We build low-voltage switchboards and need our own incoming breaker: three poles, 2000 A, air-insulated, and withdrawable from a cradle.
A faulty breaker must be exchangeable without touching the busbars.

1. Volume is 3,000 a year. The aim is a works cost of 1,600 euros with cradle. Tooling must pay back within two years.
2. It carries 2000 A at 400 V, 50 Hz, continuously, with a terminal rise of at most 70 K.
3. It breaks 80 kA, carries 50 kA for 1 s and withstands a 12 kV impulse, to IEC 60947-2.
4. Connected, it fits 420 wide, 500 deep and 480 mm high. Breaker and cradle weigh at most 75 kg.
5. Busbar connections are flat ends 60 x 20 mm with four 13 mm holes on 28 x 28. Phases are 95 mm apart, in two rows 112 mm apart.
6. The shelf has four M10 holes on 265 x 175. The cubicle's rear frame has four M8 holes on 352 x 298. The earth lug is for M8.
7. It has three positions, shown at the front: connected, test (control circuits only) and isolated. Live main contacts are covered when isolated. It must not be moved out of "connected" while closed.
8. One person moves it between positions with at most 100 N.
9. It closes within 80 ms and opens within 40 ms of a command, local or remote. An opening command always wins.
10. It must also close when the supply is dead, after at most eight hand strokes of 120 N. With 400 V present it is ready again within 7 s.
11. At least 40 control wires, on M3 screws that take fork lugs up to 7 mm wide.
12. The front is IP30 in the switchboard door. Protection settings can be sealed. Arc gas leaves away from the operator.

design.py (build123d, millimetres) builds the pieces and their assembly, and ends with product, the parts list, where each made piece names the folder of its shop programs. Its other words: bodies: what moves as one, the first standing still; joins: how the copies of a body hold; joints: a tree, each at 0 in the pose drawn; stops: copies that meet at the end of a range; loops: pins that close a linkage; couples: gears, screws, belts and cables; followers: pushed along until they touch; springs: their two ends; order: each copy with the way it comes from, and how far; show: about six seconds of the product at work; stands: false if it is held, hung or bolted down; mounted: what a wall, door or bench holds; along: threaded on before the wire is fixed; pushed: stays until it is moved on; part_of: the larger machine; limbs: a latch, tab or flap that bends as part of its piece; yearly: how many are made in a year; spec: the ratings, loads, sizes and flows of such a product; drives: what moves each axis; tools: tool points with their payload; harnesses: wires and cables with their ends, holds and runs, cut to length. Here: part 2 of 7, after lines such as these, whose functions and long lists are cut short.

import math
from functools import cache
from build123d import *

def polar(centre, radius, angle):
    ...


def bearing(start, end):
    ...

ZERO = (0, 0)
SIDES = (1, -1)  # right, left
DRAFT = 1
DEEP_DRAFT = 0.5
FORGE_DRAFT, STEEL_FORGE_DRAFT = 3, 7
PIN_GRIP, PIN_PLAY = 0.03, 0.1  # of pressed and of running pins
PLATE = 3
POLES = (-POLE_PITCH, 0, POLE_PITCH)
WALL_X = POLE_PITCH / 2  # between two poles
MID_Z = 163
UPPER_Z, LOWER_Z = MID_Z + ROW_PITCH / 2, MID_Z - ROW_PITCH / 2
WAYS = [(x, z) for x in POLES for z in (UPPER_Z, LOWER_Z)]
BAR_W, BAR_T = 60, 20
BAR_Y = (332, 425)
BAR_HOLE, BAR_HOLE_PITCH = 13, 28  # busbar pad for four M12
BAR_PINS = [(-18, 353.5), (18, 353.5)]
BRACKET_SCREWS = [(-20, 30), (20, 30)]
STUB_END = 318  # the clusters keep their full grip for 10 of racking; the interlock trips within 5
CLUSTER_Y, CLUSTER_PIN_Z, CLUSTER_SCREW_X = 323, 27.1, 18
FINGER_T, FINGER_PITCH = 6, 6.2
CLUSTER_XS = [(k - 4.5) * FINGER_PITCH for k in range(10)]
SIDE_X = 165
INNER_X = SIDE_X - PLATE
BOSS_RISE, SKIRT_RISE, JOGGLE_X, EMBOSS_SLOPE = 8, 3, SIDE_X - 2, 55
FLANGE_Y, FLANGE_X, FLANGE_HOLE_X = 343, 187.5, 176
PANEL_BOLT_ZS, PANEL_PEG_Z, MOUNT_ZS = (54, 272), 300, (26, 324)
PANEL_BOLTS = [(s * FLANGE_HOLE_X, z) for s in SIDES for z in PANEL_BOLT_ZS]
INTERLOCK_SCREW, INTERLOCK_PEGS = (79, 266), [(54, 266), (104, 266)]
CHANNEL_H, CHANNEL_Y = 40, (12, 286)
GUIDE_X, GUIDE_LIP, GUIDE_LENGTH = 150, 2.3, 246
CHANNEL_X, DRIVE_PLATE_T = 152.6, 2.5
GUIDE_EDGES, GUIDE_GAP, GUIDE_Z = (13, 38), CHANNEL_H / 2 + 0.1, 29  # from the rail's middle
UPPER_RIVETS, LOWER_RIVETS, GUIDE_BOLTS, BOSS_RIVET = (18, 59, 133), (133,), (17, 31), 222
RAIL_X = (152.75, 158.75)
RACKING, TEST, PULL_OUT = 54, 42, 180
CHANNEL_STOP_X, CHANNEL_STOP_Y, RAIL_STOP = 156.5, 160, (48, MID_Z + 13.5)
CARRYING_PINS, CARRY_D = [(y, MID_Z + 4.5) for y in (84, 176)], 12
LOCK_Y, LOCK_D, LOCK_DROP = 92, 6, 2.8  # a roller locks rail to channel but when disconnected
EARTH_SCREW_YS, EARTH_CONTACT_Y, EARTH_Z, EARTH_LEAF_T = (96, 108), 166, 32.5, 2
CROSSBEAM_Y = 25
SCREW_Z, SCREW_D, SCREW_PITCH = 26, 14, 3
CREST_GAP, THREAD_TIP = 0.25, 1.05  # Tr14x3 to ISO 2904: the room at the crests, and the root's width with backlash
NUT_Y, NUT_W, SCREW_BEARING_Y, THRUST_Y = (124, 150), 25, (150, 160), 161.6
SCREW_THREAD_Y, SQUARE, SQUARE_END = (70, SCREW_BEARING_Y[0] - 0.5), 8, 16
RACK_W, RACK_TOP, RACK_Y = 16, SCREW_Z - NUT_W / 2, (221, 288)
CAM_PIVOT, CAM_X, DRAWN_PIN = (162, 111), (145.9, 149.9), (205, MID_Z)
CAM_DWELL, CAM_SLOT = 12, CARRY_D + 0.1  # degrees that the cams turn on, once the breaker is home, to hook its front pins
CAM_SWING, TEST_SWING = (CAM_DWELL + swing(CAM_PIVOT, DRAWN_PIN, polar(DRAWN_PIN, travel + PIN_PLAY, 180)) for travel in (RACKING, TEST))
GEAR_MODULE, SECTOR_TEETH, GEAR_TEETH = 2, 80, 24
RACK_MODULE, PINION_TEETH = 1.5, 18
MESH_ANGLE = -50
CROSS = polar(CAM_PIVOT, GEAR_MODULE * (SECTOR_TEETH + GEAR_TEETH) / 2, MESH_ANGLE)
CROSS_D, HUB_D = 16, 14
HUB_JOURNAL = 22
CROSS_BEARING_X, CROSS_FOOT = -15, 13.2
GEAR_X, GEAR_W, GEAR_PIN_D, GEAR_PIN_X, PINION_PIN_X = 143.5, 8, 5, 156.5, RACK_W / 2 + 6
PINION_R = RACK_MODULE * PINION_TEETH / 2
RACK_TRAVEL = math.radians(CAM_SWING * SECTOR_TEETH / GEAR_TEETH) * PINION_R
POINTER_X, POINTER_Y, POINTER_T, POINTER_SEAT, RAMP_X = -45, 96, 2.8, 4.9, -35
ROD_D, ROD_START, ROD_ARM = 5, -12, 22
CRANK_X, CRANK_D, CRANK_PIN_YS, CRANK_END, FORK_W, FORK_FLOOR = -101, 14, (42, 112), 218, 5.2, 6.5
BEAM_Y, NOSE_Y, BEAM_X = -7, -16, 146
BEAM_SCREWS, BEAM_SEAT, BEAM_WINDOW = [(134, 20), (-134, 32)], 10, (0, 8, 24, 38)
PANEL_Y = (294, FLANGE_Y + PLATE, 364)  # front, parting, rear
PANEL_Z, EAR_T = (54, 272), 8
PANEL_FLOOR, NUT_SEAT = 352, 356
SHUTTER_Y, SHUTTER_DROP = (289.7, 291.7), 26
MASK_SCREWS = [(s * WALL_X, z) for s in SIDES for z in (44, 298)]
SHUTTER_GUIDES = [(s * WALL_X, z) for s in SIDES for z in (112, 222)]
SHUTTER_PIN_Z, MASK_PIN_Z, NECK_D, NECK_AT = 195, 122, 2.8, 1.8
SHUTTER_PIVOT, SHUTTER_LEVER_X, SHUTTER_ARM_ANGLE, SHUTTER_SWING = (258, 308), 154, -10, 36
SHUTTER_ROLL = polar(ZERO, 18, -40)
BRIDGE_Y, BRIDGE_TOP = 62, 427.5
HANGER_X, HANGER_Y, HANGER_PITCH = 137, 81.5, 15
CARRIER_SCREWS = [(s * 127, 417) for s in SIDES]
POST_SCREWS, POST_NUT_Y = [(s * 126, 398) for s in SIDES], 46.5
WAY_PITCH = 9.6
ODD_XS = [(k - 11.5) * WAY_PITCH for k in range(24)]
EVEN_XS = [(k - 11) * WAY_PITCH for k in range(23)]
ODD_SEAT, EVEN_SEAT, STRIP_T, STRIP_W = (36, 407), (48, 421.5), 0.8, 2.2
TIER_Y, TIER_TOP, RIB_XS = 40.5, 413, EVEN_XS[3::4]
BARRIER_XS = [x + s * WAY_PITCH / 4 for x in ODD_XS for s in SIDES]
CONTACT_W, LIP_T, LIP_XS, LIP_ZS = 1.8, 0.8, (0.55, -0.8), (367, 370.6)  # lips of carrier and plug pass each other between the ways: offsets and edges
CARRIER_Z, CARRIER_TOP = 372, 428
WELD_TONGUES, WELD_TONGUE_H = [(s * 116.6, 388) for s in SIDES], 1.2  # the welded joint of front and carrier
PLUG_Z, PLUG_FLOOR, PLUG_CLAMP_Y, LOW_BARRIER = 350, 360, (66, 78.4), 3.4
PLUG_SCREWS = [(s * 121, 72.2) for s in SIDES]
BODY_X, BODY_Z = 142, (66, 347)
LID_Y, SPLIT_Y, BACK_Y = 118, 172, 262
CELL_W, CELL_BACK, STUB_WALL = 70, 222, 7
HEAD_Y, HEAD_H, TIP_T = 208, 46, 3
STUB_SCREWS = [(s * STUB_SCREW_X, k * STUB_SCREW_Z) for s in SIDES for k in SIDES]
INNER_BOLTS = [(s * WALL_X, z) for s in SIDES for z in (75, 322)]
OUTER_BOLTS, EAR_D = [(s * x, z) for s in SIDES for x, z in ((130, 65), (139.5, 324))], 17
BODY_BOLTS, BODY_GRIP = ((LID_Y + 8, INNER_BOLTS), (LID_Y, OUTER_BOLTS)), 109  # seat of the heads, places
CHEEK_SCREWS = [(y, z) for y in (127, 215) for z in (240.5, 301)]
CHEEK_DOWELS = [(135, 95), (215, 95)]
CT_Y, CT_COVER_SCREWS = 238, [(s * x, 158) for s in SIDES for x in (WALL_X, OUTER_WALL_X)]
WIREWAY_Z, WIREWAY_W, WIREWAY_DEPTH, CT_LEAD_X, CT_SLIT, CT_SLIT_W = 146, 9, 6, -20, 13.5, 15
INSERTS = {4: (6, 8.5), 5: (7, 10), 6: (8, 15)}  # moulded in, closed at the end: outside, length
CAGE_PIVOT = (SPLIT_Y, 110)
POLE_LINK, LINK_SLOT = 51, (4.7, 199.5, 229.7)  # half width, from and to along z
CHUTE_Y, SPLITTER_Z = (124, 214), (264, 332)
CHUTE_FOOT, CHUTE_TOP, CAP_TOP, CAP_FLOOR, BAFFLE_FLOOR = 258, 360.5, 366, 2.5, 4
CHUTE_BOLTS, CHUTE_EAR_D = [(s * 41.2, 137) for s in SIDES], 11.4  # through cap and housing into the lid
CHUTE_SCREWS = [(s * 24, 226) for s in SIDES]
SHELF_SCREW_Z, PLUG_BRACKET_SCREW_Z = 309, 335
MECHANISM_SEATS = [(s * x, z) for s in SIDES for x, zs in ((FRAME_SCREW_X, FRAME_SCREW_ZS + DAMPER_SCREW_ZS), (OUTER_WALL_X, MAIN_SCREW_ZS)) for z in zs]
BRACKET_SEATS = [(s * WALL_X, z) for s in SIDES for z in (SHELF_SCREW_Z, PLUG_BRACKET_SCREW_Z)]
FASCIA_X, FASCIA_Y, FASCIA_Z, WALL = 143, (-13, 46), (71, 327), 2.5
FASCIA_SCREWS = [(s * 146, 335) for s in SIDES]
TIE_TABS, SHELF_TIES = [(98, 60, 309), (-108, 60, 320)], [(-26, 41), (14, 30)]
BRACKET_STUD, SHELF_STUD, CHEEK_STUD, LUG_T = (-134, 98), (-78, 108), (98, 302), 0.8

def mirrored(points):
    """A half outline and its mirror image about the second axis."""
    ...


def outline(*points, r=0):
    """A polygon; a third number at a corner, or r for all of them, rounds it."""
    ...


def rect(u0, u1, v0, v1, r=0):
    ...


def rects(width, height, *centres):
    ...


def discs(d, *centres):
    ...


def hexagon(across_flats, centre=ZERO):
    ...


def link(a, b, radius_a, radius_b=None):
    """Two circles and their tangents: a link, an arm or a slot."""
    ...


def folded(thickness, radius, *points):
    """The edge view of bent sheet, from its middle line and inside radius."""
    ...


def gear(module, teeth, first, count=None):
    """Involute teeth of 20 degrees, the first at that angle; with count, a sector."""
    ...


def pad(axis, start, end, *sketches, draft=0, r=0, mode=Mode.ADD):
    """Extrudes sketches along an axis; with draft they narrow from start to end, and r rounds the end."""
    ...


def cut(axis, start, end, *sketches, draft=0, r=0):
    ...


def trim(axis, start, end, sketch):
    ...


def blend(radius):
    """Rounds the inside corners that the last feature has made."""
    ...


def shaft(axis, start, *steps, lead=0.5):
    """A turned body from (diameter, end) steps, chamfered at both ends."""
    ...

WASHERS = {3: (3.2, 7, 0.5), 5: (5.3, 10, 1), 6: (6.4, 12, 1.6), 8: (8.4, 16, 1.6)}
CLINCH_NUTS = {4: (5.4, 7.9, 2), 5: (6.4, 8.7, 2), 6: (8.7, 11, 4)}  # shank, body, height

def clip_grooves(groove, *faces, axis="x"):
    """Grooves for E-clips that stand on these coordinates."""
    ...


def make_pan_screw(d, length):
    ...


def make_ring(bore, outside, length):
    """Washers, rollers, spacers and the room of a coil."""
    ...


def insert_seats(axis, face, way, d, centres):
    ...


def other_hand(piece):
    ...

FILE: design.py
def make_front_beam():
    pockets, slot = [(-120, -78), (20, 44), (49, 71)], [(98, SCREW_Z + s * 3.5) for s in SIDES]
    with BuildPart() as beam:
        pad("y", CROSSBEAM_Y, BEAM_Y, outline(*mirrored([(BEAM_X + 0.3, 4), (BEAM_X + 0.3, 45), (BEAM_X - 5, 50.5)]), r=1.5), draft=DEEP_DRAFT, r=0.8)
        pad("y", BEAM_Y, NOSE_Y, rect(-123, 123, 7.5, 44.5, 1.5), draft=DRAFT, r=0.8)
        blend(0.8)
        cut("y", CROSSBEAM_Y, BEAM_Y + 3, outline(*mirrored([(BEAM_X - 2.7, 7), (BEAM_X - 2.7, 44), (BEAM_X - 6, 47.5)]), r=1.5), draft=DEEP_DRAFT, r=1)
        cut("y", BEAM_Y + 3, NOSE_Y + 3, rect(-75.5, 17.5, 10.5, 41.5, 1.5), rect(73.5, 120, 10.5, 41.5, 1.5), draft=DRAFT, r=1)
        cut("y", BEAM_Y + 3, NOSE_Y + 3, link((46.5, 11.5), (46.5, 40.5), 1), draft=DRAFT, r=0.7)
        cut("y", NOSE_Y, BEAM_Y, *[rect(x0, x1, 10, 42.5, 1.5) for x0, x1 in pockets], draft=3, r=0.8)
        pad("y", NOSE_Y + 3, CROSSBEAM_Y - 6, discs(22, (0, SCREW_Z)), link(*slot, 8.5), draft=DEEP_DRAFT)
        blend(0.8)
        pad("y", NOSE_Y + 3, NOSE_Y + 6, discs(26, (POINTER_X, SCREW_Z)), draft=DRAFT, r=1.5)
        blend(0.8)
        pad("y", BEAM_Y + 3, CROSSBEAM_Y, discs(19, (CRANK_X, SCREW_Z)), draft=DEEP_DRAFT)
        blend(0.8)
        for start, end, d in ((BEAM_Y + 3, BEAM_SEAT + 2.5, 14), (BEAM_SEAT + 2.5, CROSSBEAM_Y, 10)):
            pad("y", start, end, discs(d, *BEAM_SCREWS), draft=DEEP_DRAFT)
            blend(0.8)
        pad("y", BEAM_Y, BEAM_Y - 4, discs(21, (CRANK_X, SCREW_Z)), draft=DRAFT, r=0.8)
        blend(0.8)
        cut("y", NOSE_Y, CROSSBEAM_Y, discs(18, (0, SCREW_Z)), link(*slot, 6.5), draft=DEEP_DRAFT)
        cut("y", CROSSBEAM_Y, NOSE_Y, discs(CRANK_D + 0.9, (CRANK_X, SCREW_Z)), draft=DEEP_DRAFT)
        cut("y", NOSE_Y, NOSE_Y + 3, discs(21.5, (POINTER_X, SCREW_Z)), draft=DRAFT, r=0.5)
        cut("y", NOSE_Y, NOSE_Y + 6, discs(10.3, (POINTER_X, SCREW_Z)))
        cut("y", NOSE_Y + 3, NOSE_Y + 4, discs(11.5, (POINTER_X, SCREW_Z)), draft=45)
        cut("y", BEAM_Y, BEAM_SEAT, discs(10.5, *BEAM_SCREWS), draft=DEEP_DRAFT, r=0.3)
        cut("y", BEAM_Y, CROSSBEAM_Y, discs(6, *BEAM_SCREWS), draft=DEEP_DRAFT)
        cut("y", BEAM_Y, BEAM_Y + 3, discs(10, (134, 38)), rects(4, 15, (134, 38)), draft=DRAFT)
        cut("x", BEAM_X + 1, BEAM_X - 3.4, rect(*BEAM_WINDOW, 1))
        pad("y", 6, BEAM_Y + 1, *[rect(BEAM_X - 1, BEAM_X + 2.5, z, z + 2) for z in (12, 19)])
        ticks = [link(polar((POINTER_X, SCREW_Z), 12.5, a), polar((POINTER_X, SCREW_Z), 15.5, a), 0.9) for a in (135, 180, 225)]  # connected, test, disconnected
        cut("y", NOSE_Y, NOSE_Y + 0.4, *ticks)
    return beam.part


def make_panel_stay():
    with BuildPart() as stay:
        shaft("z", -28.5, (10, 0), (4.6, 2), (6, 13), lead=0.7)
    return stay.part


def make_interlock_cam():
    y, z = INTERLOCK_SCREW
    with BuildPart() as cam:
        pad("x", 0, -4.5, outline((49, 259, 2), (118, 259, 2), (118, 272, 1), (110.5, 279.5, 3), (87, 279.5, 3), (78, 273, 3), (49, 273, 2)), draft=DEEP_DRAFT)
        cut("x", -4.5, -WALL, rect(51.5, y - 5, 261.5, 270.5, 1.5), outline((y + 5, 261.5), (115.5, 261.5), (115.5, 271), (109.5, 277), (88, 277), (y + 5, 274), r=1.5), draft=DRAFT, r=1)
        pad("x", 0, 2.5, discs(8, *INTERLOCK_PEGS), draft=DRAFT, r=0.5)
        cut("x", -4.5, 0.5, discs(4, *INTERLOCK_PEGS), draft=DRAFT, r=1)
        cut("x", -4.5, 0, discs(5, (y, z)))
    return cam.part


# Rails


def lip_notch():
    """Where a guide's lip is cut away for the drive plate and its welds: from and to along y, and half the height."""
    return DRAWN_PIN[0] - RACKING - 14, DRAWN_PIN[0] + 14, GUIDE_GAP + 3


def lock_pocket():
    """The pocket in a lower guide that the lock roller drops into."""
    y, floor = LOCK_Y - RACKING, -GUIDE_GAP - LOCK_DROP
    return [(y - 4.5, -GUIDE_GAP), (y - 1.5, floor, 2.7), (y + 1.2, floor, 2.7), (y + 5.5, -GUIDE_GAP)]


def guide_bar(up, holes):
    """The right guide bar above (1) or below (-1) the rail, about the rail's middle."""
    (near, far), lip, (start, end, room) = GUIDE_EDGES, GUIDE_X + GUIDE_LIP, lip_notch()
    section = [(GUIDE_X, near), (lip, near), (lip, GUIDE_GAP), (INNER_X, GUIDE_GAP), (INNER_X, far), (GUIDE_X, far)]
    with BuildPart() as bar:
        pad("y", 0, GUIDE_LENGTH, outline(*[(x, up * z) for x, z in section]))
        cut("x", GUIDE_X, lip, outline((0, up * near), (8, up * near), (0, up * (near + 3))), rect(start, end, -room, room, 4))
        centres = [(y, up * GUIDE_Z) for y in (*holes, BOSS_RIVET)]
        cut("x", GUIDE_X, INNER_X, discs(5.2, *centres))
        cut("x", GUIDE_X, GUIDE_X + 4, discs(10, *centres))
        if up > 0:
            cut("z", GUIDE_GAP, far, discs(6, (CHANNEL_STOP_X, CHANNEL_STOP_Y)))
            cut("x", GUIDE_X, INNER_X, discs(4, *[(y, EARTH_Z) for y in EARTH_SCREW_YS]))
        else:
            cut("x", lip, INNER_X, outline(*lock_pocket()))
    return bar.part


def make_right_upper_guide():
    return guide_bar(1, UPPER_RIVETS)


def make_right_lower_guide():
    return guide_bar(-1, LOWER_RIVETS + GUIDE_BOLTS)


def make_left_upper_guide():
    return other_hand(make_right_upper_guide())


def make_left_lower_guide():
    return other_hand(make_right_lower_guide())


def make_guide_rivet(spacer=0, tail=0):
    """Its hollow end is rolled over on the side plate; with a tail."""
    seat = GUIDE_X + 4 - SIDE_X - spacer
    end = [(2.5, tail), (1.6, tail)] if tail else [(2.5, 0), (4, 0), (4, 1.1, 0.9), (1.6, 1.1, 1)]
    with BuildPart() as rivet:
        revolve(Plane.XZ * outline((0, seat - 2.5), (4.2, seat - 2.5), (4.5, seat - 2.2), (4.5, seat), (2.5, seat), *end, (1.6, -0.5), (0, -1.3)), Axis.Z)
    return rivet.part


def make_guide_spacer():
    return make_ring(6, 10, BOSS_RISE)


def make_right_channel():
    half, web = CHANNEL_H / 2, INNER_X - 0.1 - PLATE
    with BuildPart() as channel:
        pad("y", *CHANNEL_Y, rect(CHANNEL_X, web + PLATE, -half, half))
        cut("y", *CHANNEL_Y, rect(GUIDE_X, web, PLATE - half, half - PLATE))
        cut("x", GUIDE_X, web, rect(CHANNEL_STOP_Y - 2, CHANNEL_STOP_Y + 2 + RACKING, half - PLATE, half), rects(LOCK_D + 0.2, 8, (LOCK_Y, -half)))
        cut("x", GUIDE_X, INNER_X, discs(5, (RAIL_STOP[0], RAIL_STOP[1] - MID_Z)))
    return channel.part


def make_left_channel():
    return other_hand(make_right_channel())


def make_rail():
    half, thick = CHANNEL_H / 2 - PLATE - 0.2, (RAIL_X[1] - RAIL_X[0]) / 2
    with BuildPart() as rail:
        pad("x", -thick, thick, rect(CHANNEL_Y[0] + 2, CHANNEL_Y[1], -half, half, 2))
        cut("x", -thick, thick, rect(RAIL_STOP[0] - 2.5, RAIL_STOP[0] + 2.5 + PULL_OUT, 10.5, 25, 1), *[link((y, z - MID_Z + 0.1), (y, 20), CARRY_D / 2 + 0.1) for y, z in CARRYING_PINS])
        cut("x", -thick, thick, discs(LOCK_D + 0.2, (LOCK_Y, LOCK_D / 2 - GUIDE_GAP)))
    return rail.part


def make_drive_plate():
    with BuildPart() as plate:
        pad("z", 0, DRIVE_PLATE_T, rect(-12, 12, -17.5, 17.5, 2))
        cut("z", 0, DRIVE_PLATE_T, discs(10))
    return plate.part


def make_drive_pin():
    with BuildPart() as pin:
        shaft("z", -4.1, (CARRY_D - PIN_PLAY, 0), (9.8, DRIVE_PLATE_T - 0.2))
    return pin.part


def make_right_rail_handle():
    strap = [(10, 43), (22, 43), (22, 60), (40, 110), (40, 172, 3), (22, 172), (22, 146, 2), (9, 146, 2), (7, 152, 1.5), (0, 152, 1.5), (2, 138), (0, 126, 1.5), (20, 120, 2), (20, 110, 2), (10, 110)]
    with BuildPart() as handle:
        pad("x", 153.5, 173, folded(PLATE, PLATE, (16, 38.5), (2.5, 38.5), (2.5, 114.5), (16, 114.5)))
        pad("z", 43, 110, folded(PLATE, PLATE, (160, 2.5), (148.25, 2.5), (148.25, 12)))
        pad("x", RAIL_X[0] - 2 * PLATE, RAIL_X[0] - PLATE, outline(*strap))  # up to the rail
    return handle.part


def make_left_rail_handle():
    return other_hand(make_right_rail_handle())


def make_handle_packer():
    with BuildPart() as packer:
        pad("x", -PLATE / 2, PLATE / 2, rect(23, 39, -12, 8, 2))
    return packer.part


def make_earth_leaf():  # the two have 60 mm2 of hard copper, for 48 kA over 30 ms
    half = EARTH_LEAF_T / 2
    touch = BODY_X + PLATE - GUIDE_X + half - 0.1
    with BuildPart() as leaf:
        pad("z", -7.5, 7.5, folded(EARTH_LEAF_T, 4, (-half, EARTH_SCREW_YS[0] - 6), (-half, EARTH_SCREW_YS[1] + 10), (touch, EARTH_CONTACT_Y), (touch + 1.8, EARTH_CONTACT_Y + 10)))
        cut("x", -EARTH_LEAF_T, 0, discs(4.5, *[(y, 0) for y in EARTH_SCREW_YS]))
    return leaf.part


# Racking drive


def thread_groove(root_d, mouth_d, start, end, z=0):
    """Cuts a left-handed trapezoidal groove along y; at start its middle lies toward +x."""
    mouth = THREAD_TIP / 2 + abs(mouth_d - root_d) / 2 * math.tan(math.radians(15))
    section = outline(*[(d / 2, y) for y, d in mirrored([(THREAD_TIP / 2, root_d), (mouth, mouth_d)])])
    turn = Solid.sweep(section.face(), Edge.make_helix(SCREW_PITCH, SCREW_PITCH, root_d / 2, lefthand=True).rotate(Axis.X, -90), is_frenet=True)
    for k in range(math.ceil((end - start) / SCREW_PITCH)):
        add(Pos(0, start + k * SCREW_PITCH, z) * turn, mode=Mode.SUBTRACT, clean=False)


def lead_screw_blank():
    start, end = SCREW_THREAD_Y
    with BuildPart() as blank:
        shaft("y", 2, (10.5, CROSSBEAM_Y - 4), (22, CROSSBEAM_Y), (SCREW_D + 0.9, CROSSBEAM_Y + 10), (SCREW_D, start - 6), (10.2, start), (SCREW_D, end), (9.95, THRUST_Y), (6.2, THRUST_Y + 2.5), (8, THRUST_Y + 14))
    return blank.part


def make_lead_screw():  # Tr14x3 left hand
    with BuildPart() as screw:
        add(lead_screw_blank())
        cut("y", 2, SQUARE_END, discs(14) - rects(SQUARE - 0.15, SQUARE - 0.15))
        thread_groove(SCREW_D - SCREW_PITCH - 2 * CREST_GAP, SCREW_D + 0.4, SCREW_THREAD_Y[0] - SCREW_PITCH, SCREW_THREAD_Y[1] + SCREW_PITCH / 2)
    return screw.part


def make_stop_sleeve():
    return make_ring(16, 20, round(NUT_Y[0] - RACK_TRAVEL - CROSSBEAM_Y - PLATE, 1))


def make_screw_bearing():
    with BuildPart() as block:
        pad("y", *SCREW_BEARING_Y, outline(*mirrored([(26, PLATE), (16, 43, 6)])))
        cut("y", *SCREW_BEARING_Y, discs(13, (0, SCREW_Z)), rects(RACK_W + 0.4, 2 * RACK_TOP + 0.4))
    return block.part


def make_screw_bush():
    with BuildPart() as bush:
        shaft("z", -8.5, (13, 0), (16, 1.5), lead=0.3)
        cut("z", -8.5, 1.5, discs(10))
    return bush.part


def make_racking_nut():
    with BuildPart() as nut:
        pad("y", *NUT_Y, rects(NUT_W, NUT_W, (0, SCREW_Z)))
        cut("y", *NUT_Y, discs(SCREW_D - SCREW_PITCH, (0, SCREW_Z)))
        thread_groove(SCREW_D + 2 * CREST_GAP, SCREW_D - SCREW_PITCH - 0.4, NUT_Y[0] - SCREW_PITCH / 2, NUT_Y[1] + SCREW_PITCH / 2, SCREW_Z)
    return nut.part


def make_rack():
    line, pitch, lean = CROSS[1] - PINION_R, math.pi * RACK_MODULE, math.tan(math.radians(20))
    gap = mirrored([(pitch / 4 + 0.04 + h * lean, line + h) for h in (-1.25 * RACK_MODULE, RACK_MODULE)])
    step, end = RACK_Y
    with BuildPart() as rack:
        pad("x", -RACK_W / 2, RACK_W / 2, outline((NUT_Y[0], PLATE), (end, PLATE), (end, line + RACK_MODULE), (step, line + RACK_MODULE), (step, RACK_TOP), (NUT_Y[0], RACK_TOP)))
        cut("x", -RACK_W, RACK_W, *[outline(*[(CROSS[0] + k * pitch + y, z) for y, z in gap]) for k in range(-1, 13)])
    return rack.part


def make_push_plate():  # its slot drives the pointer's arm both ways
    def station(travel, angle):
        slope = math.tan(math.radians(angle))
        return (POINTER_Y + travel, SCREW_Z + (RAMP_X - POINTER_X) * slope), abs(slope) + ROD_D / 2 / math.cos(math.radians(angle)) + PIN_PLAY

    unlocked, test = (RACK_TRAVEL * turn / CAM_SWING for turn in (CAM_DWELL, TEST_SWING))
    slot = [station(*at) for at in ((-12, -45), (0, -45), (unlocked, -30), (test, 0), (RACK_TRAVEL, 45))]  # rack travel, pointer angle
    start, end = POINTER_Y - 6, POINTER_Y + RACK_TRAVEL + 12
    with BuildPart() as plate:
        pad("y", start, end, folded(2, 2, (RAMP_X, 48), (RAMP_X, PLATE + 1), (-RACK_W / 2, PLATE + 1)))
        cut("z", PLATE, PLATE + 2, rect(RAMP_X + 8, 0, SCREW_BEARING_Y[0] - 2, end))
        cut("x", RAMP_X - 1, RAMP_X + 1, *[link(a, b, radius_a, radius_b) for (a, radius_a), (b, radius_b) in zip(slot, slot[1:])])
    return plate.part


def make_pointer_rod():  # knurled where the pointer is pressed on
    with BuildPart() as rod:
        with BuildLine():
            FilletPolyline((0, ROD_START), (0, POINTER_Y), (ROD_ARM, POINTER_Y), radius=ROD_D)
        with BuildSketch(Plane.XZ.offset(-ROD_START)):
            Circle(ROD_D / 2)
        sweep()
    return rod.part


def make_pointer():
    with BuildPart() as pointer:
        pad("y", POINTER_T, 0, discs(21), draft=DRAFT)
        pad("y", POINTER_T, 14, discs(9), draft=DEEP_DRAFT)
        blend(0.6)
        pad("y", 0, -2.5, link(polar(ZERO, 7.9, 315), polar(ZERO, 9, 135), 1.8, 0.7), draft=3, r=0.4)
        blend(0.5)
        cut("y", 14, 4, discs(POINTER_SEAT))
        cut("y", 4, 1.2, discs(3.4), draft=3)  # keeps the wall even under the ridge
    return pointer.part


def make_cross_shaft():
    with BuildPart() as cross_shaft:
        shaft("x", -SIDE_X - 0.5, (CROSS_D - 0.06, SIDE_X + 0.5))
        cut("y", -8, 8, discs(GEAR_PIN_D, (-GEAR_PIN_X, 0), (PINION_PIN_X, 0), (GEAR_PIN_X, 0)))
    return cross_shaft.part


def make_rack_pinion():
    with BuildPart() as pinion:
        pad("x", -RACK_W / 2, RACK_W / 2, gear(RACK_MODULE, PINION_TEETH, -90))
        pad("x", RACK_W / 2, PINION_PIN_X + 6, discs(22))
        cut("x", -RACK_W / 2, PINION_PIN_X + 6, discs(CROSS_D))
        cut("y", -12, 12, discs(GEAR_PIN_D, (PINION_PIN_X, 0)))
    return pinion.part


def make_side_gear():
    with BuildPart() as wheel:
        pad("x", 0, GEAR_W, gear(GEAR_MODULE, GEAR_TEETH, 0))
        pad("x", GEAR_W, INNER_X - GEAR_X - 0.2, discs(26))
        cut("x", 0, 20, discs(CROSS_D))
        cut("y", -13, 13, discs(GEAR_PIN_D, (GEAR_PIN_X - GEAR_X, 0)))
    return wheel.part


def make_racking_cam():
    """The fork draws the breaker home and lets go; the hook then closes over its front pin, and takes a short circuit's thrust straight to the hub, past the gears."""
    way, prong = bearing(CAM_PIVOT, DRAWN_PIN) - CAM_DWELL, math.dist(CAM_PIVOT, DRAWN_PIN) - CARRY_D / 2
    hook_way, reach = bearing(CAM_PIVOT, CARRYING_PINS[0]), math.dist(CAM_PIVOT, CARRYING_PINS[0])
    phase = (MESH_ANGLE + 180) % (360 / GEAR_TEETH) * GEAR_TEETH / SECTOR_TEETH
    with BuildSketch() as fork:
        add(outline((0, -21), (74, -15, 3), (74, 0), (0, 0)))
        add(rect(0, 74, 0, 19) & discs(2 * prong))
        add(link((51, 0), (80, 0), CAM_SLOT / 2), mode=Mode.SUBTRACT)
        fillet([fork.vertices().sort_by_distance((*corner, 0))[0] for corner in ((prong, CAM_SLOT / 2), (prong, 19), (74, -CAM_SLOT / 2))], 2)
    with BuildSketch() as hook:
        add(outline((0, -16), (reach + 24, -7, 4), (reach + 24, 18, 16), (reach, 48, 20), (0, 18)))
        with BuildLine(mode=Mode.PRIVATE) as throat:
            CenterArc(ZERO, reach - 0.4, 0.4, -CAM_DWELL)
        SlotArc(throat.wire(), CARRY_D + 1, mode=Mode.SUBTRACT)
        add(outline((reach, -3), (reach + 6, -3), (reach + 8.4, -11), (reach, -11)), mode=Mode.SUBTRACT)  # lead-in
    with BuildPart() as cam:
        pad("x", -2, 2, Rot(0, 0, way) * fork.sketch, Rot(0, 0, hook_way) * hook.sketch, discs(44))
        pad("x", -2, 2, gear(GEAR_MODULE, SECTOR_TEETH, MESH_ANGLE + phase - 17.5 * 360 / SECTOR_TEETH, 19))
        cut("x", -2, 2, discs(16))
    return cam.part


def make_cam_bearing():  # welded under the lower guide, it keeps the hub square
    top, half = MID_Z - GUIDE_EDGES[1] - CAM_PIVOT[1], (INNER_X - GUIDE_X) / 2
    with BuildPart() as block:
        pad("x", -half, half, outline(*mirrored([(32, top), (16, -20, 6)])))
        cut("x", -half, half, discs(HUB_JOURNAL))
    return block.part


def make_cross_bearing():  # takes the rack's thrust next to the pinion
    return bearing_block(CROSS[1] - PLATE, CROSS_FOOT)


def make_cam_hub():
    with BuildPart() as hub:
        shaft("z", CAM_X[0] - SIDE_X, (15.8, CAM_X[1] - SIDE_X), (HUB_JOURNAL - 0.05, -PLATE - 0.1), (HUB_D - 0.06, 0.1), (13, 1.4), (HUB_D - 0.06, 4))
    return hub.part


def crank_fork(y, way):
    """The slot and pin hole of a folding joint; the slot's floor stops the fold at a right angle."""
    cut("z", -FORK_W / 2, FORK_W / 2, rect(-CRANK_D, CRANK_D, y - way * FORK_FLOOR, y + way * CRANK_D))
    cut("z", -CRANK_D, CRANK_D, discs(4, (0, y)))


def make_crank_grip():
    with BuildPart() as grip:
        shaft("y", -21, (18, -18), (13, -15), (18, BEAM_Y - 4), (CRANK_D, CRANK_PIN_YS[0] + 6), lead=0.8)
        crank_fork(CRANK_PIN_YS[0], 1)
    return grip.part


def make_crank_arm():
    ends = [(0, y) for y in CRANK_PIN_YS]
    with BuildPart() as arm:
        pad("z", -2.5, 2.5, link(*ends, 6.4))
        cut("z", -2.5, 2.5, discs(4.2, *ends))
    return arm.part


def make_crank_shank():
    with BuildPart() as shank:
        shaft("y", CRANK_PIN_YS[1] - 6, (CRANK_D, CRANK_END), lead=0.8)
        crank_fork(CRANK_PIN_YS[1], -1)
        cut("y", CRANK_END, CRANK_END - 16, discs(SQUARE + 0.2))
        cut("y", CRANK_END, CRANK_END - 1.5 * SQUARE, rects(SQUARE, SQUARE))
    return shank.part


# Rear panel, clusters and shutter


def make_rear_panel():
    front, parting, rear = PANEL_Y
    low, high = PANEL_Z
    wing = [(141, low), (150, 34), (FLANGE_X, 34, 8), (FLANGE_X, 80, 4), (170, 98, 4), (170, 236, 4), (FLANGE_X, 252, 4), (FLANGE_X, 297), (184, 297), (184, 308, 3), (164, 308, 3), (141, high)]
    with BuildPart() as panel:
        pad("y", front, front + 12, *[outline((x - 13, high - 2), (x + 13, high - 2), (x + 12, 284), (x + 7, 307, 5), (x - 7, 307, 5), (x - 12, 284)) for x in (-127, -WALL_X, WALL_X, 127)])
        trim("x", -141, 141, outline((front, high - 2), (front + 11.5, high - 2), (front + 10.5, 308), (front, 308)))
        pad("y", parting, rear + 6, *[rect(s * 145, s * 178, z, z + 4) for s in SIDES for z in (38, 74, 247, 284)], draft=DRAFT)
        cut("z", 30, 290, *[outline((s * 145, rear + 6), (s * 179, parting + EAR_T), (s * 179, rear + 6)) for s in SIDES])
        pad("y", parting, front, rect(-141, 141, low, high), *[link((x, z), (x, low + 2), 6) for x, z in MASK_SCREWS[::2]], *[rect(s * 135, s * 140, 38, low + 2) for s in SIDES], draft=DEEP_DRAFT)
        pad("z", high - 2, 287, *[rect(x - 2.5, x + 2.5, front + 5, parting + 2) for x in (-138, -WALL_X, WALL_X, 138)], draft=DRAFT)
        pad("x", -138, 138, outline((front, high - 2), (front + 4.5, high - 2), (front + 4, 287), (front + 0.2, 287)))
        pad("z", high - 2, 279, *[rect(x + k - 1.7, x + k + 1.7, front + 1, parting - 1) for x in POLES for k in (-15, 15)], draft=DRAFT)
        pad("y", parting, parting + EAR_T, outline(*mirrored(wing)), draft=DRAFT)
        pad("y", parting, rear, rect(-141, 141, low, high), draft=DRAFT)
        pad("y", parting, rear + 10, *[outline((x - 6, 38, 5.5), (x + 6, 38, 5.5), (x + 6, 288, 2), (x - 6, 288, 2)) for x in (-141, -WALL_X, WALL_X, 141)], rect(-140, 140, MID_Z - 11, MID_Z + 11), draft=DRAFT)
        pad("y", parting, FLANGE_Y, discs(8, *[(s * FLANGE_HOLE_X, PANEL_PEG_Z) for s in SIDES]), draft=DRAFT)
        cut("y", front, PANEL_FLOOR, *[rect(x - 38, x + 38, z - 42, z + 42, 4) for x, z in WAYS], draft=DRAFT)
        cut("y", front, parting - 12, *[link((s * WALL_X, z0), (s * WALL_X, z1), 4) for s in SIDES for z0, z1 in ((62, 100), (124, 147), (179, 210), (234, 262))], draft=DRAFT)
        cut("y", rear + 10, front + 8, rect(-134, 134, MID_Z - 7, MID_Z + 7), draft=DEEP_DRAFT)
        cut("y", rear + 10, parting - 6, *[rect(s * WALL_X - 2.6, s * WALL_X + 2.6, 62, 264) for s in SIDES], draft=DEEP_DRAFT)  # take phase barriers
        cut("y", rear, PANEL_FLOOR, rects(BAR_W + 1, 33, *WAYS), draft=DRAFT)
        cut("y", parting + EAR_T, parting, discs(9, *PANEL_BOLTS), draft=DRAFT)
        screws = [(x + u, z + s * v) for x, z in WAYS for s in SIDES for u, v in BRACKET_SCREWS]
        cut("y", rear, PANEL_FLOOR, discs(5.6, *screws), draft=DEEP_DRAFT)
        cut("y", PANEL_FLOOR, NUT_SEAT, *[hexagon(8.3, screw) for screw in screws], draft=DRAFT)
        insert_seats("y", front, 1, 4, MASK_SCREWS + SHUTTER_GUIDES)
    return panel.part


def make_terminal_bar():
    holes = [(s * BAR_HOLE_PITCH / 2, BAR_Y[1] - k * BAR_HOLE_PITCH) for s in SIDES for k in (0.5, 1.5)]
    with BuildPart() as bar:
        pad("y", *BAR_Y, rects(BAR_W, BAR_T))
        cut("z", -BAR_T, BAR_T, discs(BAR_HOLE, *holes), discs(5, *BAR_PINS))
        cut("y", BAR_Y[0], BAR_Y[0] + 14, discs(5, *[(s * CLUSTER_SCREW_X, 0) for s in SIDES]))
    return bar.part


def make_bar_bracket():
    upright, foot = PANEL_Y[2] + 1.5, BAR_T / 2 + 1.5
    with BuildPart() as bracket:
        pad("x", -BAR_W / 2 + 1, BAR_W / 2 - 1, folded(PLATE, 2, (347, foot), (upright, foot), (upright, 38)))
        cut("y", PANEL_Y[2], PANEL_Y[2] + PLATE, discs(5.5, *BRACKET_SCREWS), discs(5, (0, BRACKET_SCREWS[0][1])))
        cut("z", 0, 14, discs(5, *BAR_PINS))
    return bracket.part


def make_cluster_frame():
    web, side = BAR_Y[0] - CLUSTER_Y - 1, 5 * FINGER_PITCH + 1.1
    with BuildPart() as frame:
        pad("z", -11.5, 11.5, folded(2, 2, (-side, -8), (-side, web), (side, web), (side, -8)))
        for s in SIDES:
            pad("x", s * (side - 1), s * (side + 1), rect(-8, 5, -33, 33, 3))
        cut("x", -35, 35, discs(5, (0, CLUSTER_PIN_Z), (0, -CLUSTER_PIN_Z)))
        cut("y", web - 1, web + 1, discs(5.5, *[(s * CLUSTER_SCREW_X, 0) for s in SIDES]))
    return frame.part


def make_cluster_finger():
    half = [(10, 12, 3), (12, BAR_T / 2, 3), (19, BAR_T / 2, 3), (24, 14, 3), (24, 22, 3), (19.3, 22, 0.9), (19.3, 20.5, 0.5)]
    with BuildPart() as finger:
        pad("x", -FINGER_T / 2, FINGER_T / 2, outline(*mirrored(half)))
    return finger.part


def make_cluster_spring():
    ridge, tip = (7, 26.5), (18.8, 20.75)
    slope = bearing(ridge, tip)
    slit = [polar(polar(ridge, along, slope), across, slope + 90) for along, across in ((2.2, -1), (14, -1), (14, 1), (2.2, 1))]
    with BuildPart() as spring:
        pad("x", -31, 31, folded(0.8, 3.2, (-tip[0], tip[1]), (-ridge[0], ridge[1]), (0, 24), ridge, tip))
        for x in CLUSTER_XS[:-1]:
            cut("x", x + FINGER_PITCH / 2 - 0.6, x + FINGER_PITCH / 2 + 0.6, *[outline(*[(s * y, z) for y, z in slit]) for s in SIDES])
    return spring.part


def make_shutter_mask():
    with BuildPart() as mask:
        pad("y", -2, 0, rect(-140, 140, 37, 305, 3))
        cut("y", -2, 0, *[rect(x - 32, x + 32, z - 12, z + 12, 2) for x, z in WAYS], discs(4.5, *MASK_SCREWS, *SHUTTER_GUIDES), discs(4, *[(s * WALL_X, MASK_PIN_Z) for s in SIDES]))
    return mask.part


def make_shutter():
    slope = math.radians(SHUTTER_ARM_ANGLE)
    eye = SHUTTER_PIVOT[1] + (SHUTTER_Y[0] - SHUTTER_PIVOT[0]) * math.tan(slope) + 4 / math.cos(slope)
    with BuildPart() as shutter:
        pad("y", 0, 2, outline(*mirrored([(139, 86), (139, 301), (148, 301), (148, 288), (159.5, 288), (159.5, 315), (122, 315), (122, 266)]), r=2))
        cut("y", 0, 2, *[rect(x - 33, x + 33, z - 13, z + 14, 2) for x, z in WAYS], *[link((x, z - 0.5), (x, max(z, MASK_PIN_Z) + SHUTTER_DROP - 0.1), 3.1) for x, z in SHUTTER_GUIDES])
        cut("y", 0, 2, rects(4, 24, *[(s * SHUTTER_LEVER_X, eye - 12) for s in SIDES]), discs(4, *[(s * WALL_X, SHUTTER_PIN_Z) for s in SIDES]))
    return shutter.part


def make_shutter_guide():
    with BuildPart() as screw:
        shaft("z", -7, (4, 0), (6, 2.5), (9, 10), lead=0.3)
        cut("z", 10, 8, rects(12, 1.2))
    return screw.part


def make_shutter_lever():
    with BuildPart() as lever:
        pad("x", -1.5, 1.5, link(ZERO, polar(ZERO, 50, SHUTTER_ARM_ANGLE), 4), link(ZERO, SHUTTER_ROLL, 10, 6))
        cut("x", -1.5, 1.5, discs(10), discs(6, SHUTTER_ROLL))
    return lever.part


def make_shutter_stud():
    seat = SHUTTER_LEVER_X - SIDE_X
    with BuildPart() as stud:
        shaft("z", seat - 4.5, (9.9, seat + 1.6), (16, -PLATE), (8, -1.5), (6.2, 1), (8, 14), lead=0.8)
        clip_grooves(8, seat - 2.6, axis="z")
    return stud.part

# Control terminals


def make_terminal_carrier():
    face, screw_z = EVEN_SEAT
    seats, floor, roof = [(x, screw_z) for x in EVEN_XS], CARRIER_Z + 3, 425.7
    fin = [(38.5, 415), (38.5, 431.3, 2.5), (face, 431.5, 3), (55, CARRIER_TOP - 1), (55, 415)]
    with BuildPart() as fins:
        pad("y", face, 38.5, rect(-0.7, 0.7, 416.2, 432), draft=DRAFT)
        pad("y", face, 55, rect(-0.7, 0.7, CARRIER_TOP - 1.5, 432), draft=DRAFT)
        trim("x", -1, 1, outline(*fin))
    with BuildPart() as hood:  # walls an odd strip in, up to its bend and over it
        rib = WAY_PITCH / 4
        pad("y", face + 1, face - 3.5, rect(-rib - 0.6, rib + 0.6, CARRIER_Z, 416.4) - rect(0.6 - rib, rib - 0.6, CARRIER_Z, 414.4), draft=DRAFT)
        pad("y", face, face - 5, rect(-rib, rib, 414.6, 416.3), draft=DRAFT)
    with BuildPart() as lip:
        pad("z", CARRIER_Z + 0.5, LIP_ZS[0], link((0, face - 3), (0, 101), LIP_T / 2 + 0.03), draft=DEEP_DRAFT)
    with BuildPart() as carrier:
        pad("y", BRIDGE_Y, face, outline(*mirrored([(123, CARRIER_Z - 1), (123, 404), (111.4, 404, 1.2), (111.4, CARRIER_TOP + 1)])), draft=DRAFT)
        for s in SIDES:
            pad("y", BRIDGE_Y, BRIDGE_Y - 4, outline((s * 110, 402), (s * 140, 402, 2), (s * 140, BRIDGE_TOP, 4), (s * 110, BRIDGE_TOP)), draft=DRAFT)
            pad("y", BRIDGE_Y, 41, outline((s * 119, CARRIER_Z - 1), (s * 132.5, CARRIER_Z - 1), (s * 132.5, 401, 2), (s * 129, 405, 2), (s * 123, 405, 2), (s * 119, 401, 2)), draft=DEEP_DRAFT)
        pad("y", BRIDGE_Y, 102, rect(-131, 131, CARRIER_Z - 1, CARRIER_Z + 3), draft=DEEP_DRAFT)
        trim("x", -141, 141, outline((40, CARRIER_Z), (103, CARRIER_Z), (103, CARRIER_TOP - 1), (40, CARRIER_TOP + 0.1)))
        bays = [rect(left + 0.8, right - 0.8, floor, roof, 1.5) for left, right in zip(RIB_XS, RIB_XS[1:])]
        end_bay = [(RIB_XS[-1] + 0.8, floor), (119.3, floor), (120.6, 401.5), (109.9, 401.5), (108.9, roof), (RIB_XS[-1] + 0.8, roof)]
        cut("y", BRIDGE_Y, face + 2.5, *bays, *[outline(*[(s * x, z) for x, z in end_bay], r=1.5) for s in SIDES], draft=DRAFT, r=0.8)
        pad("y", face + 2.5, face + 6.7, *[link(seat, (seat[0], screw_z + 1.8), 3.4) for seat in seats], draft=DRAFT)
        for s in SIDES:
            cut("y", 41, BRIDGE_Y - 2.5, discs(9, (s * 126, 388)), rect(s * 121, s * 131, 373.5, 382, 1), draft=DRAFT, r=0.6)
        cut("y", 41, POST_NUT_Y, *[outline(*[polar(p, 4.3, 60 * k) for k in range(6)], r=0.5) for p in POST_SCREWS], draft=DRAFT)
        cut("y", BRIDGE_Y, POST_NUT_Y + 2.5, discs(7.5, *POST_SCREWS), draft=DRAFT, r=0.6)
        cut("y", POST_NUT_Y, POST_NUT_Y + 2.5, discs(4.5, *POST_SCREWS))
        cut("x", -114, 114, outline((face, CARRIER_Z), (face + 1, CARRIER_Z), (face, CARRIER_Z + 1)))
        cut("y", face, face + WELD_TONGUE_H + 0.2, rects(1.5, 22, *WELD_TONGUES), draft=5)
        cut("y", face, face + 4, discs(4, *seats))
        cut("y", face, face + 5.5, discs(3.3, *seats))
        cut("y", BRIDGE_Y - 4, BRIDGE_Y, discs(5.5, *CARRIER_SCREWS))
        with Locations([(x, 0) for x in ODD_XS]):
            add(fins.part)
        with Locations([(x, 0) for x in ODD_XS]):
            add(hood.part)
        cut("y", face - 5, face + 1, *[rect(s * 111.05, s * 114, 403.65, 417) for s in SIDES], draft=DRAFT)
        with Locations([(x + LIP_XS[0], 0) for x in BARRIER_XS]):
            add(lip.part)
    return carrier.part


def make_terminal_front():
    face, screw_z = ODD_SEAT
    fins = [x - WAY_PITCH / 2 for x in ODD_XS] + [ODD_XS[-1] + WAY_PITCH / 2]
    end, half = fins[-1] + 0.7, WAY_PITCH / 2 - 0.6
    with BuildPart() as front:
        pad("y", TIER_Y, 28, rect(-end, end, 393, 416), draft=DEEP_DRAFT)
        trim("x", -end, end, outline((28, 392), (TIER_Y, 392), (TIER_Y, 415.9), (28, 415.7, 2)))
        cut("y", 28, face, *[rect(x - half, x + half, 401.9, 418, 0.7) for x in ODD_XS], draft=DEEP_DRAFT, r=0.5)
        cut("y", face, TIER_Y, *[rect(x - half + 0.6, x + half - 0.6, TIER_TOP - 0.04, 418, 0.6) for x in ODD_XS], draft=DEEP_DRAFT)
        cut("y", face, face + 0.8, rects(2 * STRIP_W, 4, *[(x, TIER_TOP + 1.2) for x in ODD_XS]), draft=45)
        pad("y", TIER_Y, TIER_Y + 2.5, rect(-end, end, CARRIER_Z + 0.5, 395.3), draft=DEEP_DRAFT)
        pad("y", TIER_Y, 44.2, rect(-end, end, TIER_TOP - 1.7, TIER_TOP), draft=DEEP_DRAFT)
        spans = {x: [(393, 415.9)] if x in (fins[0], fins[-1]) else [(393, 401), (TIER_TOP - 1.7, 415.9)] for x in fins}
        pad("y", TIER_Y, 47, *[rect(x - 0.7, x + 0.7, *span) for x in fins for span in spans[x]], draft=DEEP_DRAFT)
        pad("y", TIER_Y, EVEN_SEAT[0], *[rect(s * 115.4, s * 118, CARRIER_Z + 0.5, 403) for s in SIDES], draft=DEEP_DRAFT)
        pad("y", EVEN_SEAT[0], EVEN_SEAT[0] + WELD_TONGUE_H, rects(1.5, 22, *WELD_TONGUES), draft=5)
        cut("y", TIER_Y, 30.5, *[rect(x - half + 0.2, x + half - 0.2, 395.5, 400, 0.8) for x in ODD_XS], draft=DEEP_DRAFT)
        cut("y", TIER_Y, face + 1.6, *[link((x, 402.8), (x, 409.8), 1.2) for x in fins[1:-1]], draft=DRAFT)
        cut("y", face, TIER_Y, discs(4, *[(x, screw_z) for x in ODD_XS]))
    return front.part


def terminal_strip(seat, *path):
    """A strip from its screw down the carrier's face and back along its underside."""
    face, screw_z = seat
    down, under = EVEN_SEAT[0] - STRIP_T / 2, CARRIER_Z - STRIP_T / 2
    with BuildPart() as strip:
        pad("x", -STRIP_W / 2, STRIP_W / 2, folded(STRIP_T, STRIP_T, (face - STRIP_T / 2, screw_z), *path, (down, under), (100, under)))
        pad("y", face - STRIP_T, face, rect(-3.5, 3.5, screw_z - 4.2, screw_z + 4.2, 0.8))
        cut("y", face - STRIP_T, face, discs(3.3, (0, screw_z)))
    return strip.part


def make_odd_strip():
    return terminal_strip(ODD_SEAT, *[(seat[0] - STRIP_T / 2, TIER_TOP + STRIP_T / 2) for seat in (ODD_SEAT, EVEN_SEAT)])


def make_even_strip():
    return terminal_strip(EVEN_SEAT)


def make_terminal_screw():
    with BuildPart() as screw:
        add(make_pan_screw(3, 6))
        pad("z", -WASHERS[3][2], 0, discs(WASHERS[3][1]))
    return screw.part


def make_terminal_hanger():
    with BuildPart() as hanger:
        pad("y", -13, 13, folded(2, 2, (7, BRIDGE_TOP - 3), (-19, BRIDGE_TOP - 3), (-19, CARRIER_Z + 4), (-6, CARRIER_Z + 4)))
        cut("z", 420, BRIDGE_TOP, discs(CLINCH_NUTS[5][0], *[(0, s * HANGER_PITCH / 2) for s in SIDES]))
    return hanger.part


def make_plug_bracket():  # its front edge keeps 8 from the contacts' tails
    edge = 65
    with BuildPart() as bracket:
        pad("x", -70, 70, folded(2, 2, (edge, PLUG_Z - 1), (LID_Y - 1, PLUG_Z - 1), (LID_Y - 1, 326)))
        pad("z", PLUG_Z - 2, PLUG_Z, rect(-154, 154, edge, 106))
        for s, (x, y, z) in zip(SIDES, TIE_TABS):
            pad("x", s * 138, s * 154, folded(2, 2, (54, 327), (54, PLUG_Z - 1), (edge, PLUG_Z - 1)))
            pad("x", x - 5, x + 5, folded(2, 2, (y + 1, z - 7), (y + 1, PLUG_Z - 1), (edge, PLUG_Z - 1)))
            cut("y", y, y + 2, rects(3, 6, (x - 5, z), (x + 5, z)))
        cut("y", 53, 55, discs(CLINCH_NUTS[5][0], *FASCIA_SCREWS))
        cut("y", LID_Y - 2, LID_Y, discs(5.5, *[(s * WALL_X, PLUG_BRACKET_SCREW_Z) for s in SIDES]))
        cut("z", PLUG_Z - 2, PLUG_Z, discs(CLINCH_NUTS[4][0], *PLUG_SCREWS), discs(4, BRACKET_STUD))
    return bracket.part


def make_control_plug():
    height = PLUG_FLOOR - PLUG_Z
    walls, top = [-126, *RIB_XS, 126], LIP_ZS[0] - 0.8 - PLUG_Z
    with BuildPart() as barrier:
        pad("z", height, top, rect(-1.3, 0.5, 79.5, 102.5), draft=DEEP_DRAFT)
        pad("z", top, LIP_ZS[1] - PLUG_Z, link((LIP_XS[1], 81), (LIP_XS[1], 102), LIP_T / 2), draft=DEEP_DRAFT)
    with BuildPart() as plug:
        pad("z", 0, height, rect(-127, 127, 57, 104, 3), draft=DRAFT)
        cut("x", -128, 128, outline((56, height - 2.6), (58.6, height), (56, height)))
        cut("z", 0, height - 2.5, *[rect(left + 1, right - 1, 59.8, 101.5, 1.5) for left, right in zip(walls, walls[1:])], draft=DRAFT, r=1)
        pad("z", height - 2.5, 0, *[link((x, y), (x + math.copysign(1.2, x), y), 4.3) for x, y in PLUG_SCREWS], draft=DRAFT)
        cut("z", 0, height, discs(4.5, *PLUG_SCREWS))
        pad("z", 0, height, rects(1.7, 5, *[(x, 56.5) for x in BARRIER_XS]), draft=DEEP_DRAFT)
        pad("z", height, top, rects(1.5, 11.4, *[(x, 59.8) for x in BARRIER_XS]), draft=DEEP_DRAFT)
        with Locations([(x, 0) for x in BARRIER_XS]):
            add(barrier.part)
        pad("z", height, height + LOW_BARRIER, rects(1.3, 16, *[(x, PLUG_SCREWS[0][1]) for x in BARRIER_XS]), draft=DEEP_DRAFT)
    return plug.part


def make_plug_clamp():  # a comb that is welded on the plug's low barriers, and holds a contact under each tooth
    with BuildPart() as clamp:
        pad("z", LOW_BARRIER + 2.6, 0.4, rect(-116.4, 116.4, *PLUG_CLAMP_Y, 1), draft=DRAFT)
        cut("z", 0.4, LOW_BARRIER, rects(1.9, 20, *[(x, PLUG_SCREWS[0][1]) for x in BARRIER_XS]), draft=2)
    return clamp.part


def make_sliding_contact():
    with BuildPart() as contact:
        pad("x", -CONTACT_W / 2, CONTACT_W / 2, folded(0.4, 2, (56.85, -8), (56.85, 0.2), (79, 0.2), (93, CARRIER_Z - STRIP_T - PLUG_FLOOR + 0.55), (98, 7.5)))
    return contact.part


# Poles


def housing_half(far, ears_end, joint_top, screws, dowel):
    """What base and lid share: the block with flat sides, the pivot seats, the cheeks' seats, the bolts' ears and holes, and the wireway."""
    (low, high), lean = BODY_Z, abs(far - SPLIT_Y) * math.tan(math.radians(DEEP_DRAFT))
    wireway = WIREWAY_Z - WIREWAY_W / 2, WIREWAY_Z + WIREWAY_W / 2
    pad("x", -BODY_X, BODY_X, outline((SPLIT_Y, low), (far, low + lean), (far, high), (SPLIT_Y, joint_top)))
    pad("y", SPLIT_Y, ears_end, discs(EAR_D, *OUTER_BOLTS), draft=DEEP_DRAFT)
    cut("y", SPLIT_Y, far, discs(7.5, *INNER_BOLTS, *OUTER_BOLTS), draft=DEEP_DRAFT)
    cut("x", -BODY_X, WIREWAY_DEPTH - BODY_X, rect(LID_Y - 2, BACK_Y + 2, *wireway), draft=3)
    for x in POLES:
        cut("x", x - 40.2, x + 40.2, discs(10, CAGE_PIVOT))
    for s in SIDES:
        insert_seats("x", s * BODY_X, -s, 5, screws)
        cut("x", s * BODY_X, s * (BODY_X - 7.5), discs(8, dowel))


def wall_cores(floor, *spans):
    """Hollows the walls between the cells from the joint."""
    cut("y", SPLIT_Y, floor, *[rect(s * WALL_X - 5.5, s * WALL_X + 5.5, *span, 2) for s in SIDES for span in spans], draft=DEEP_DRAFT)


def joint_ribs(width):
    return [rect(x + s * 38 - width / 2, x + s * 38 + width / 2, 125 - width, 316 + width) for x in POLES for s in SIDES]


def make_pole_base():
    half, (inner_seat, outer_seat) = CELL_W / 2, (y + BODY_GRIP for y, _ in BODY_BOLTS)
    with BuildPart() as base:
        housing_half(BACK_Y, outer_seat, BODY_Z[1], CHEEK_SCREWS[2:], CHEEK_DOWELS[1])
        wall_cores(CT_Y - 5, (84, 127))
        wall_cores(BACK_Y - 12, (132, 311), (332, BODY_Z[1] - 3))
        pad("y", SPLIT_Y, SPLIT_Y - 3, *joint_ribs(2), draft=3)
        cut("y", SPLIT_Y, CELL_BACK, *[rect(x - half - 0.5, x + half + 0.5, 74, 254, 5) for x in POLES], draft=DEEP_DRAFT)
        cut("y", SPLIT_Y, CHUTE_Y[1] + 0.3, *[rect(x - half - 0.5, x + half + 0.5, 240, CHUTE_TOP) for x in POLES], draft=DEEP_DRAFT)
        pockets = [(31.5, LOWER_Z - 24, LOWER_Z + 24), (half, 137, 152), (half, 157, 256)]
        cut("y", BACK_Y, CELL_BACK + STUB_WALL, *[rect(x - w, x + w, z0, z1, 2) for x in POLES for w, z0, z1 in pockets], draft=DRAFT)
        cut("y", BACK_Y, CHUTE_Y[1] + 7, *[rect(x - half, x + half, 263, BODY_Z[1] - 12, 4) for x in POLES], draft=DRAFT)
        cut("y", BACK_Y, CT_Y, *[rect(x - 43.5, x + 43.5, LOWER_Z - 24.5, LOWER_Z + 24.5, 12) for x in POLES], draft=DEEP_DRAFT)
        cut("y", BACK_Y, BACK_Y - WIREWAY_DEPTH, rects(250, WIREWAY_W, (-25, WIREWAY_Z)), draft=3)
        cut("y", BACK_Y, BACK_Y - CT_SLIT, rects(CT_SLIT_W, 12, *[(x + CT_LEAD_X, 134) for x in POLES]), draft=3)
        cut("y", BACK_Y, inner_seat, *[link((x, z), (x, z - 10), 8) for x, z in INNER_BOLTS[::2]], discs(16, *INNER_BOLTS[1::2]), draft=DRAFT)
        cut("y", BACK_Y, outer_seat, discs(EAR_D + 1, *OUTER_BOLTS[::2]), rects(24, EAR_D + 1, *OUTER_BOLTS[1::2]), draft=DRAFT)
        screws = [(x + u, z + v) for x, z in WAYS for u, v in STUB_SCREWS]
        cut("y", CELL_BACK, CELL_BACK + STUB_WALL, rects(BAR_W + 0.6, BAR_T + 0.6, *WAYS), discs(6.6, *screws), draft=DEEP_DRAFT)
        insert_seats("y", BACK_Y, -1, 4, CT_COVER_SCREWS)
        insert_seats("z", BODY_Z[1], -1, 5, [(x + u, y) for x in POLES for u, y in CHUTE_SCREWS])
    return base.part


def make_pole_lid():
    half = CELL_W / 2 + 0.5
    with BuildPart() as lid:
        housing_half(LID_Y, LID_Y, BODY_Z[1] - 0.5, CHEEK_SCREWS[:2], CHEEK_DOWELS[0])
        wall_cores(LID_Y + 17, (84, 313))
        wall_cores(LID_Y + 26, (331, BODY_Z[1] - 4))
        wall_cores(LID_Y + 6, (100, 165), (181, 201), (237, 261), (277, 302))
        cut("y", SPLIT_Y, CHUTE_Y[0] - 0.5, *[rect(x - half, x + half, 74, CHUTE_TOP, 5) for x in POLES], draft=DEEP_DRAFT)
        cut("y", SPLIT_Y, SPLIT_Y - 3.2, *joint_ribs(2.4), draft=3)
        cut("y", LID_Y, CHUTE_Y[0], *[rect(x - LINK_SLOT[0], x + LINK_SLOT[0], *LINK_SLOT[1:], 0.8) for x in POLES], draft=DRAFT)
        cut("y", LID_Y, BODY_BOLTS[0][0], *[link((x, z), (x, z - 10), 7) for x, z in INNER_BOLTS[::2]], discs(14, *INNER_BOLTS[1::2]), draft=DRAFT)
        insert_seats("y", LID_Y, 1, 6, MECHANISM_SEATS)
        insert_seats("y", LID_Y, 1, 5, BRACKET_SEATS)
        insert_seats("z", BODY_Z[1] - 0.2, -1, 4, [(x + u, y) for x in POLES for u, y in CHUTE_BOLTS])
        cut("z", BODY_Z[1] - 0.2, BODY_Z[1], discs(INSERTS[4][0], *[(x + u, y) for x in POLES for u, y in CHUTE_BOLTS]))
    return lid.part


def stub_forging(stock=0):
    """A stub, drafted from its middle plane; stock stands on the faces that are milled."""
    with BuildPart() as stub:
        for s in SIDES:
            pad("z", 0, s * (BAR_T / 2 + stock), rect(-BAR_W / 2, BAR_W / 2, CELL_BACK - 2, STUB_END), draft=FORGE_DRAFT)
            cut("x", -BAR_W, BAR_W, outline((STUB_END - 6, s * (BAR_T / 2 + 2)), (STUB_END, s * (BAR_T / 2 - 2)), (STUB_END, s * BAR_T)))
            pad("z", 0, s * HEAD_H / 2, rect(-BAR_W / 2, BAR_W / 2, HEAD_Y - 2.3, CELL_BACK + 2.3), draft=FORGE_DRAFT)
    return stub.part
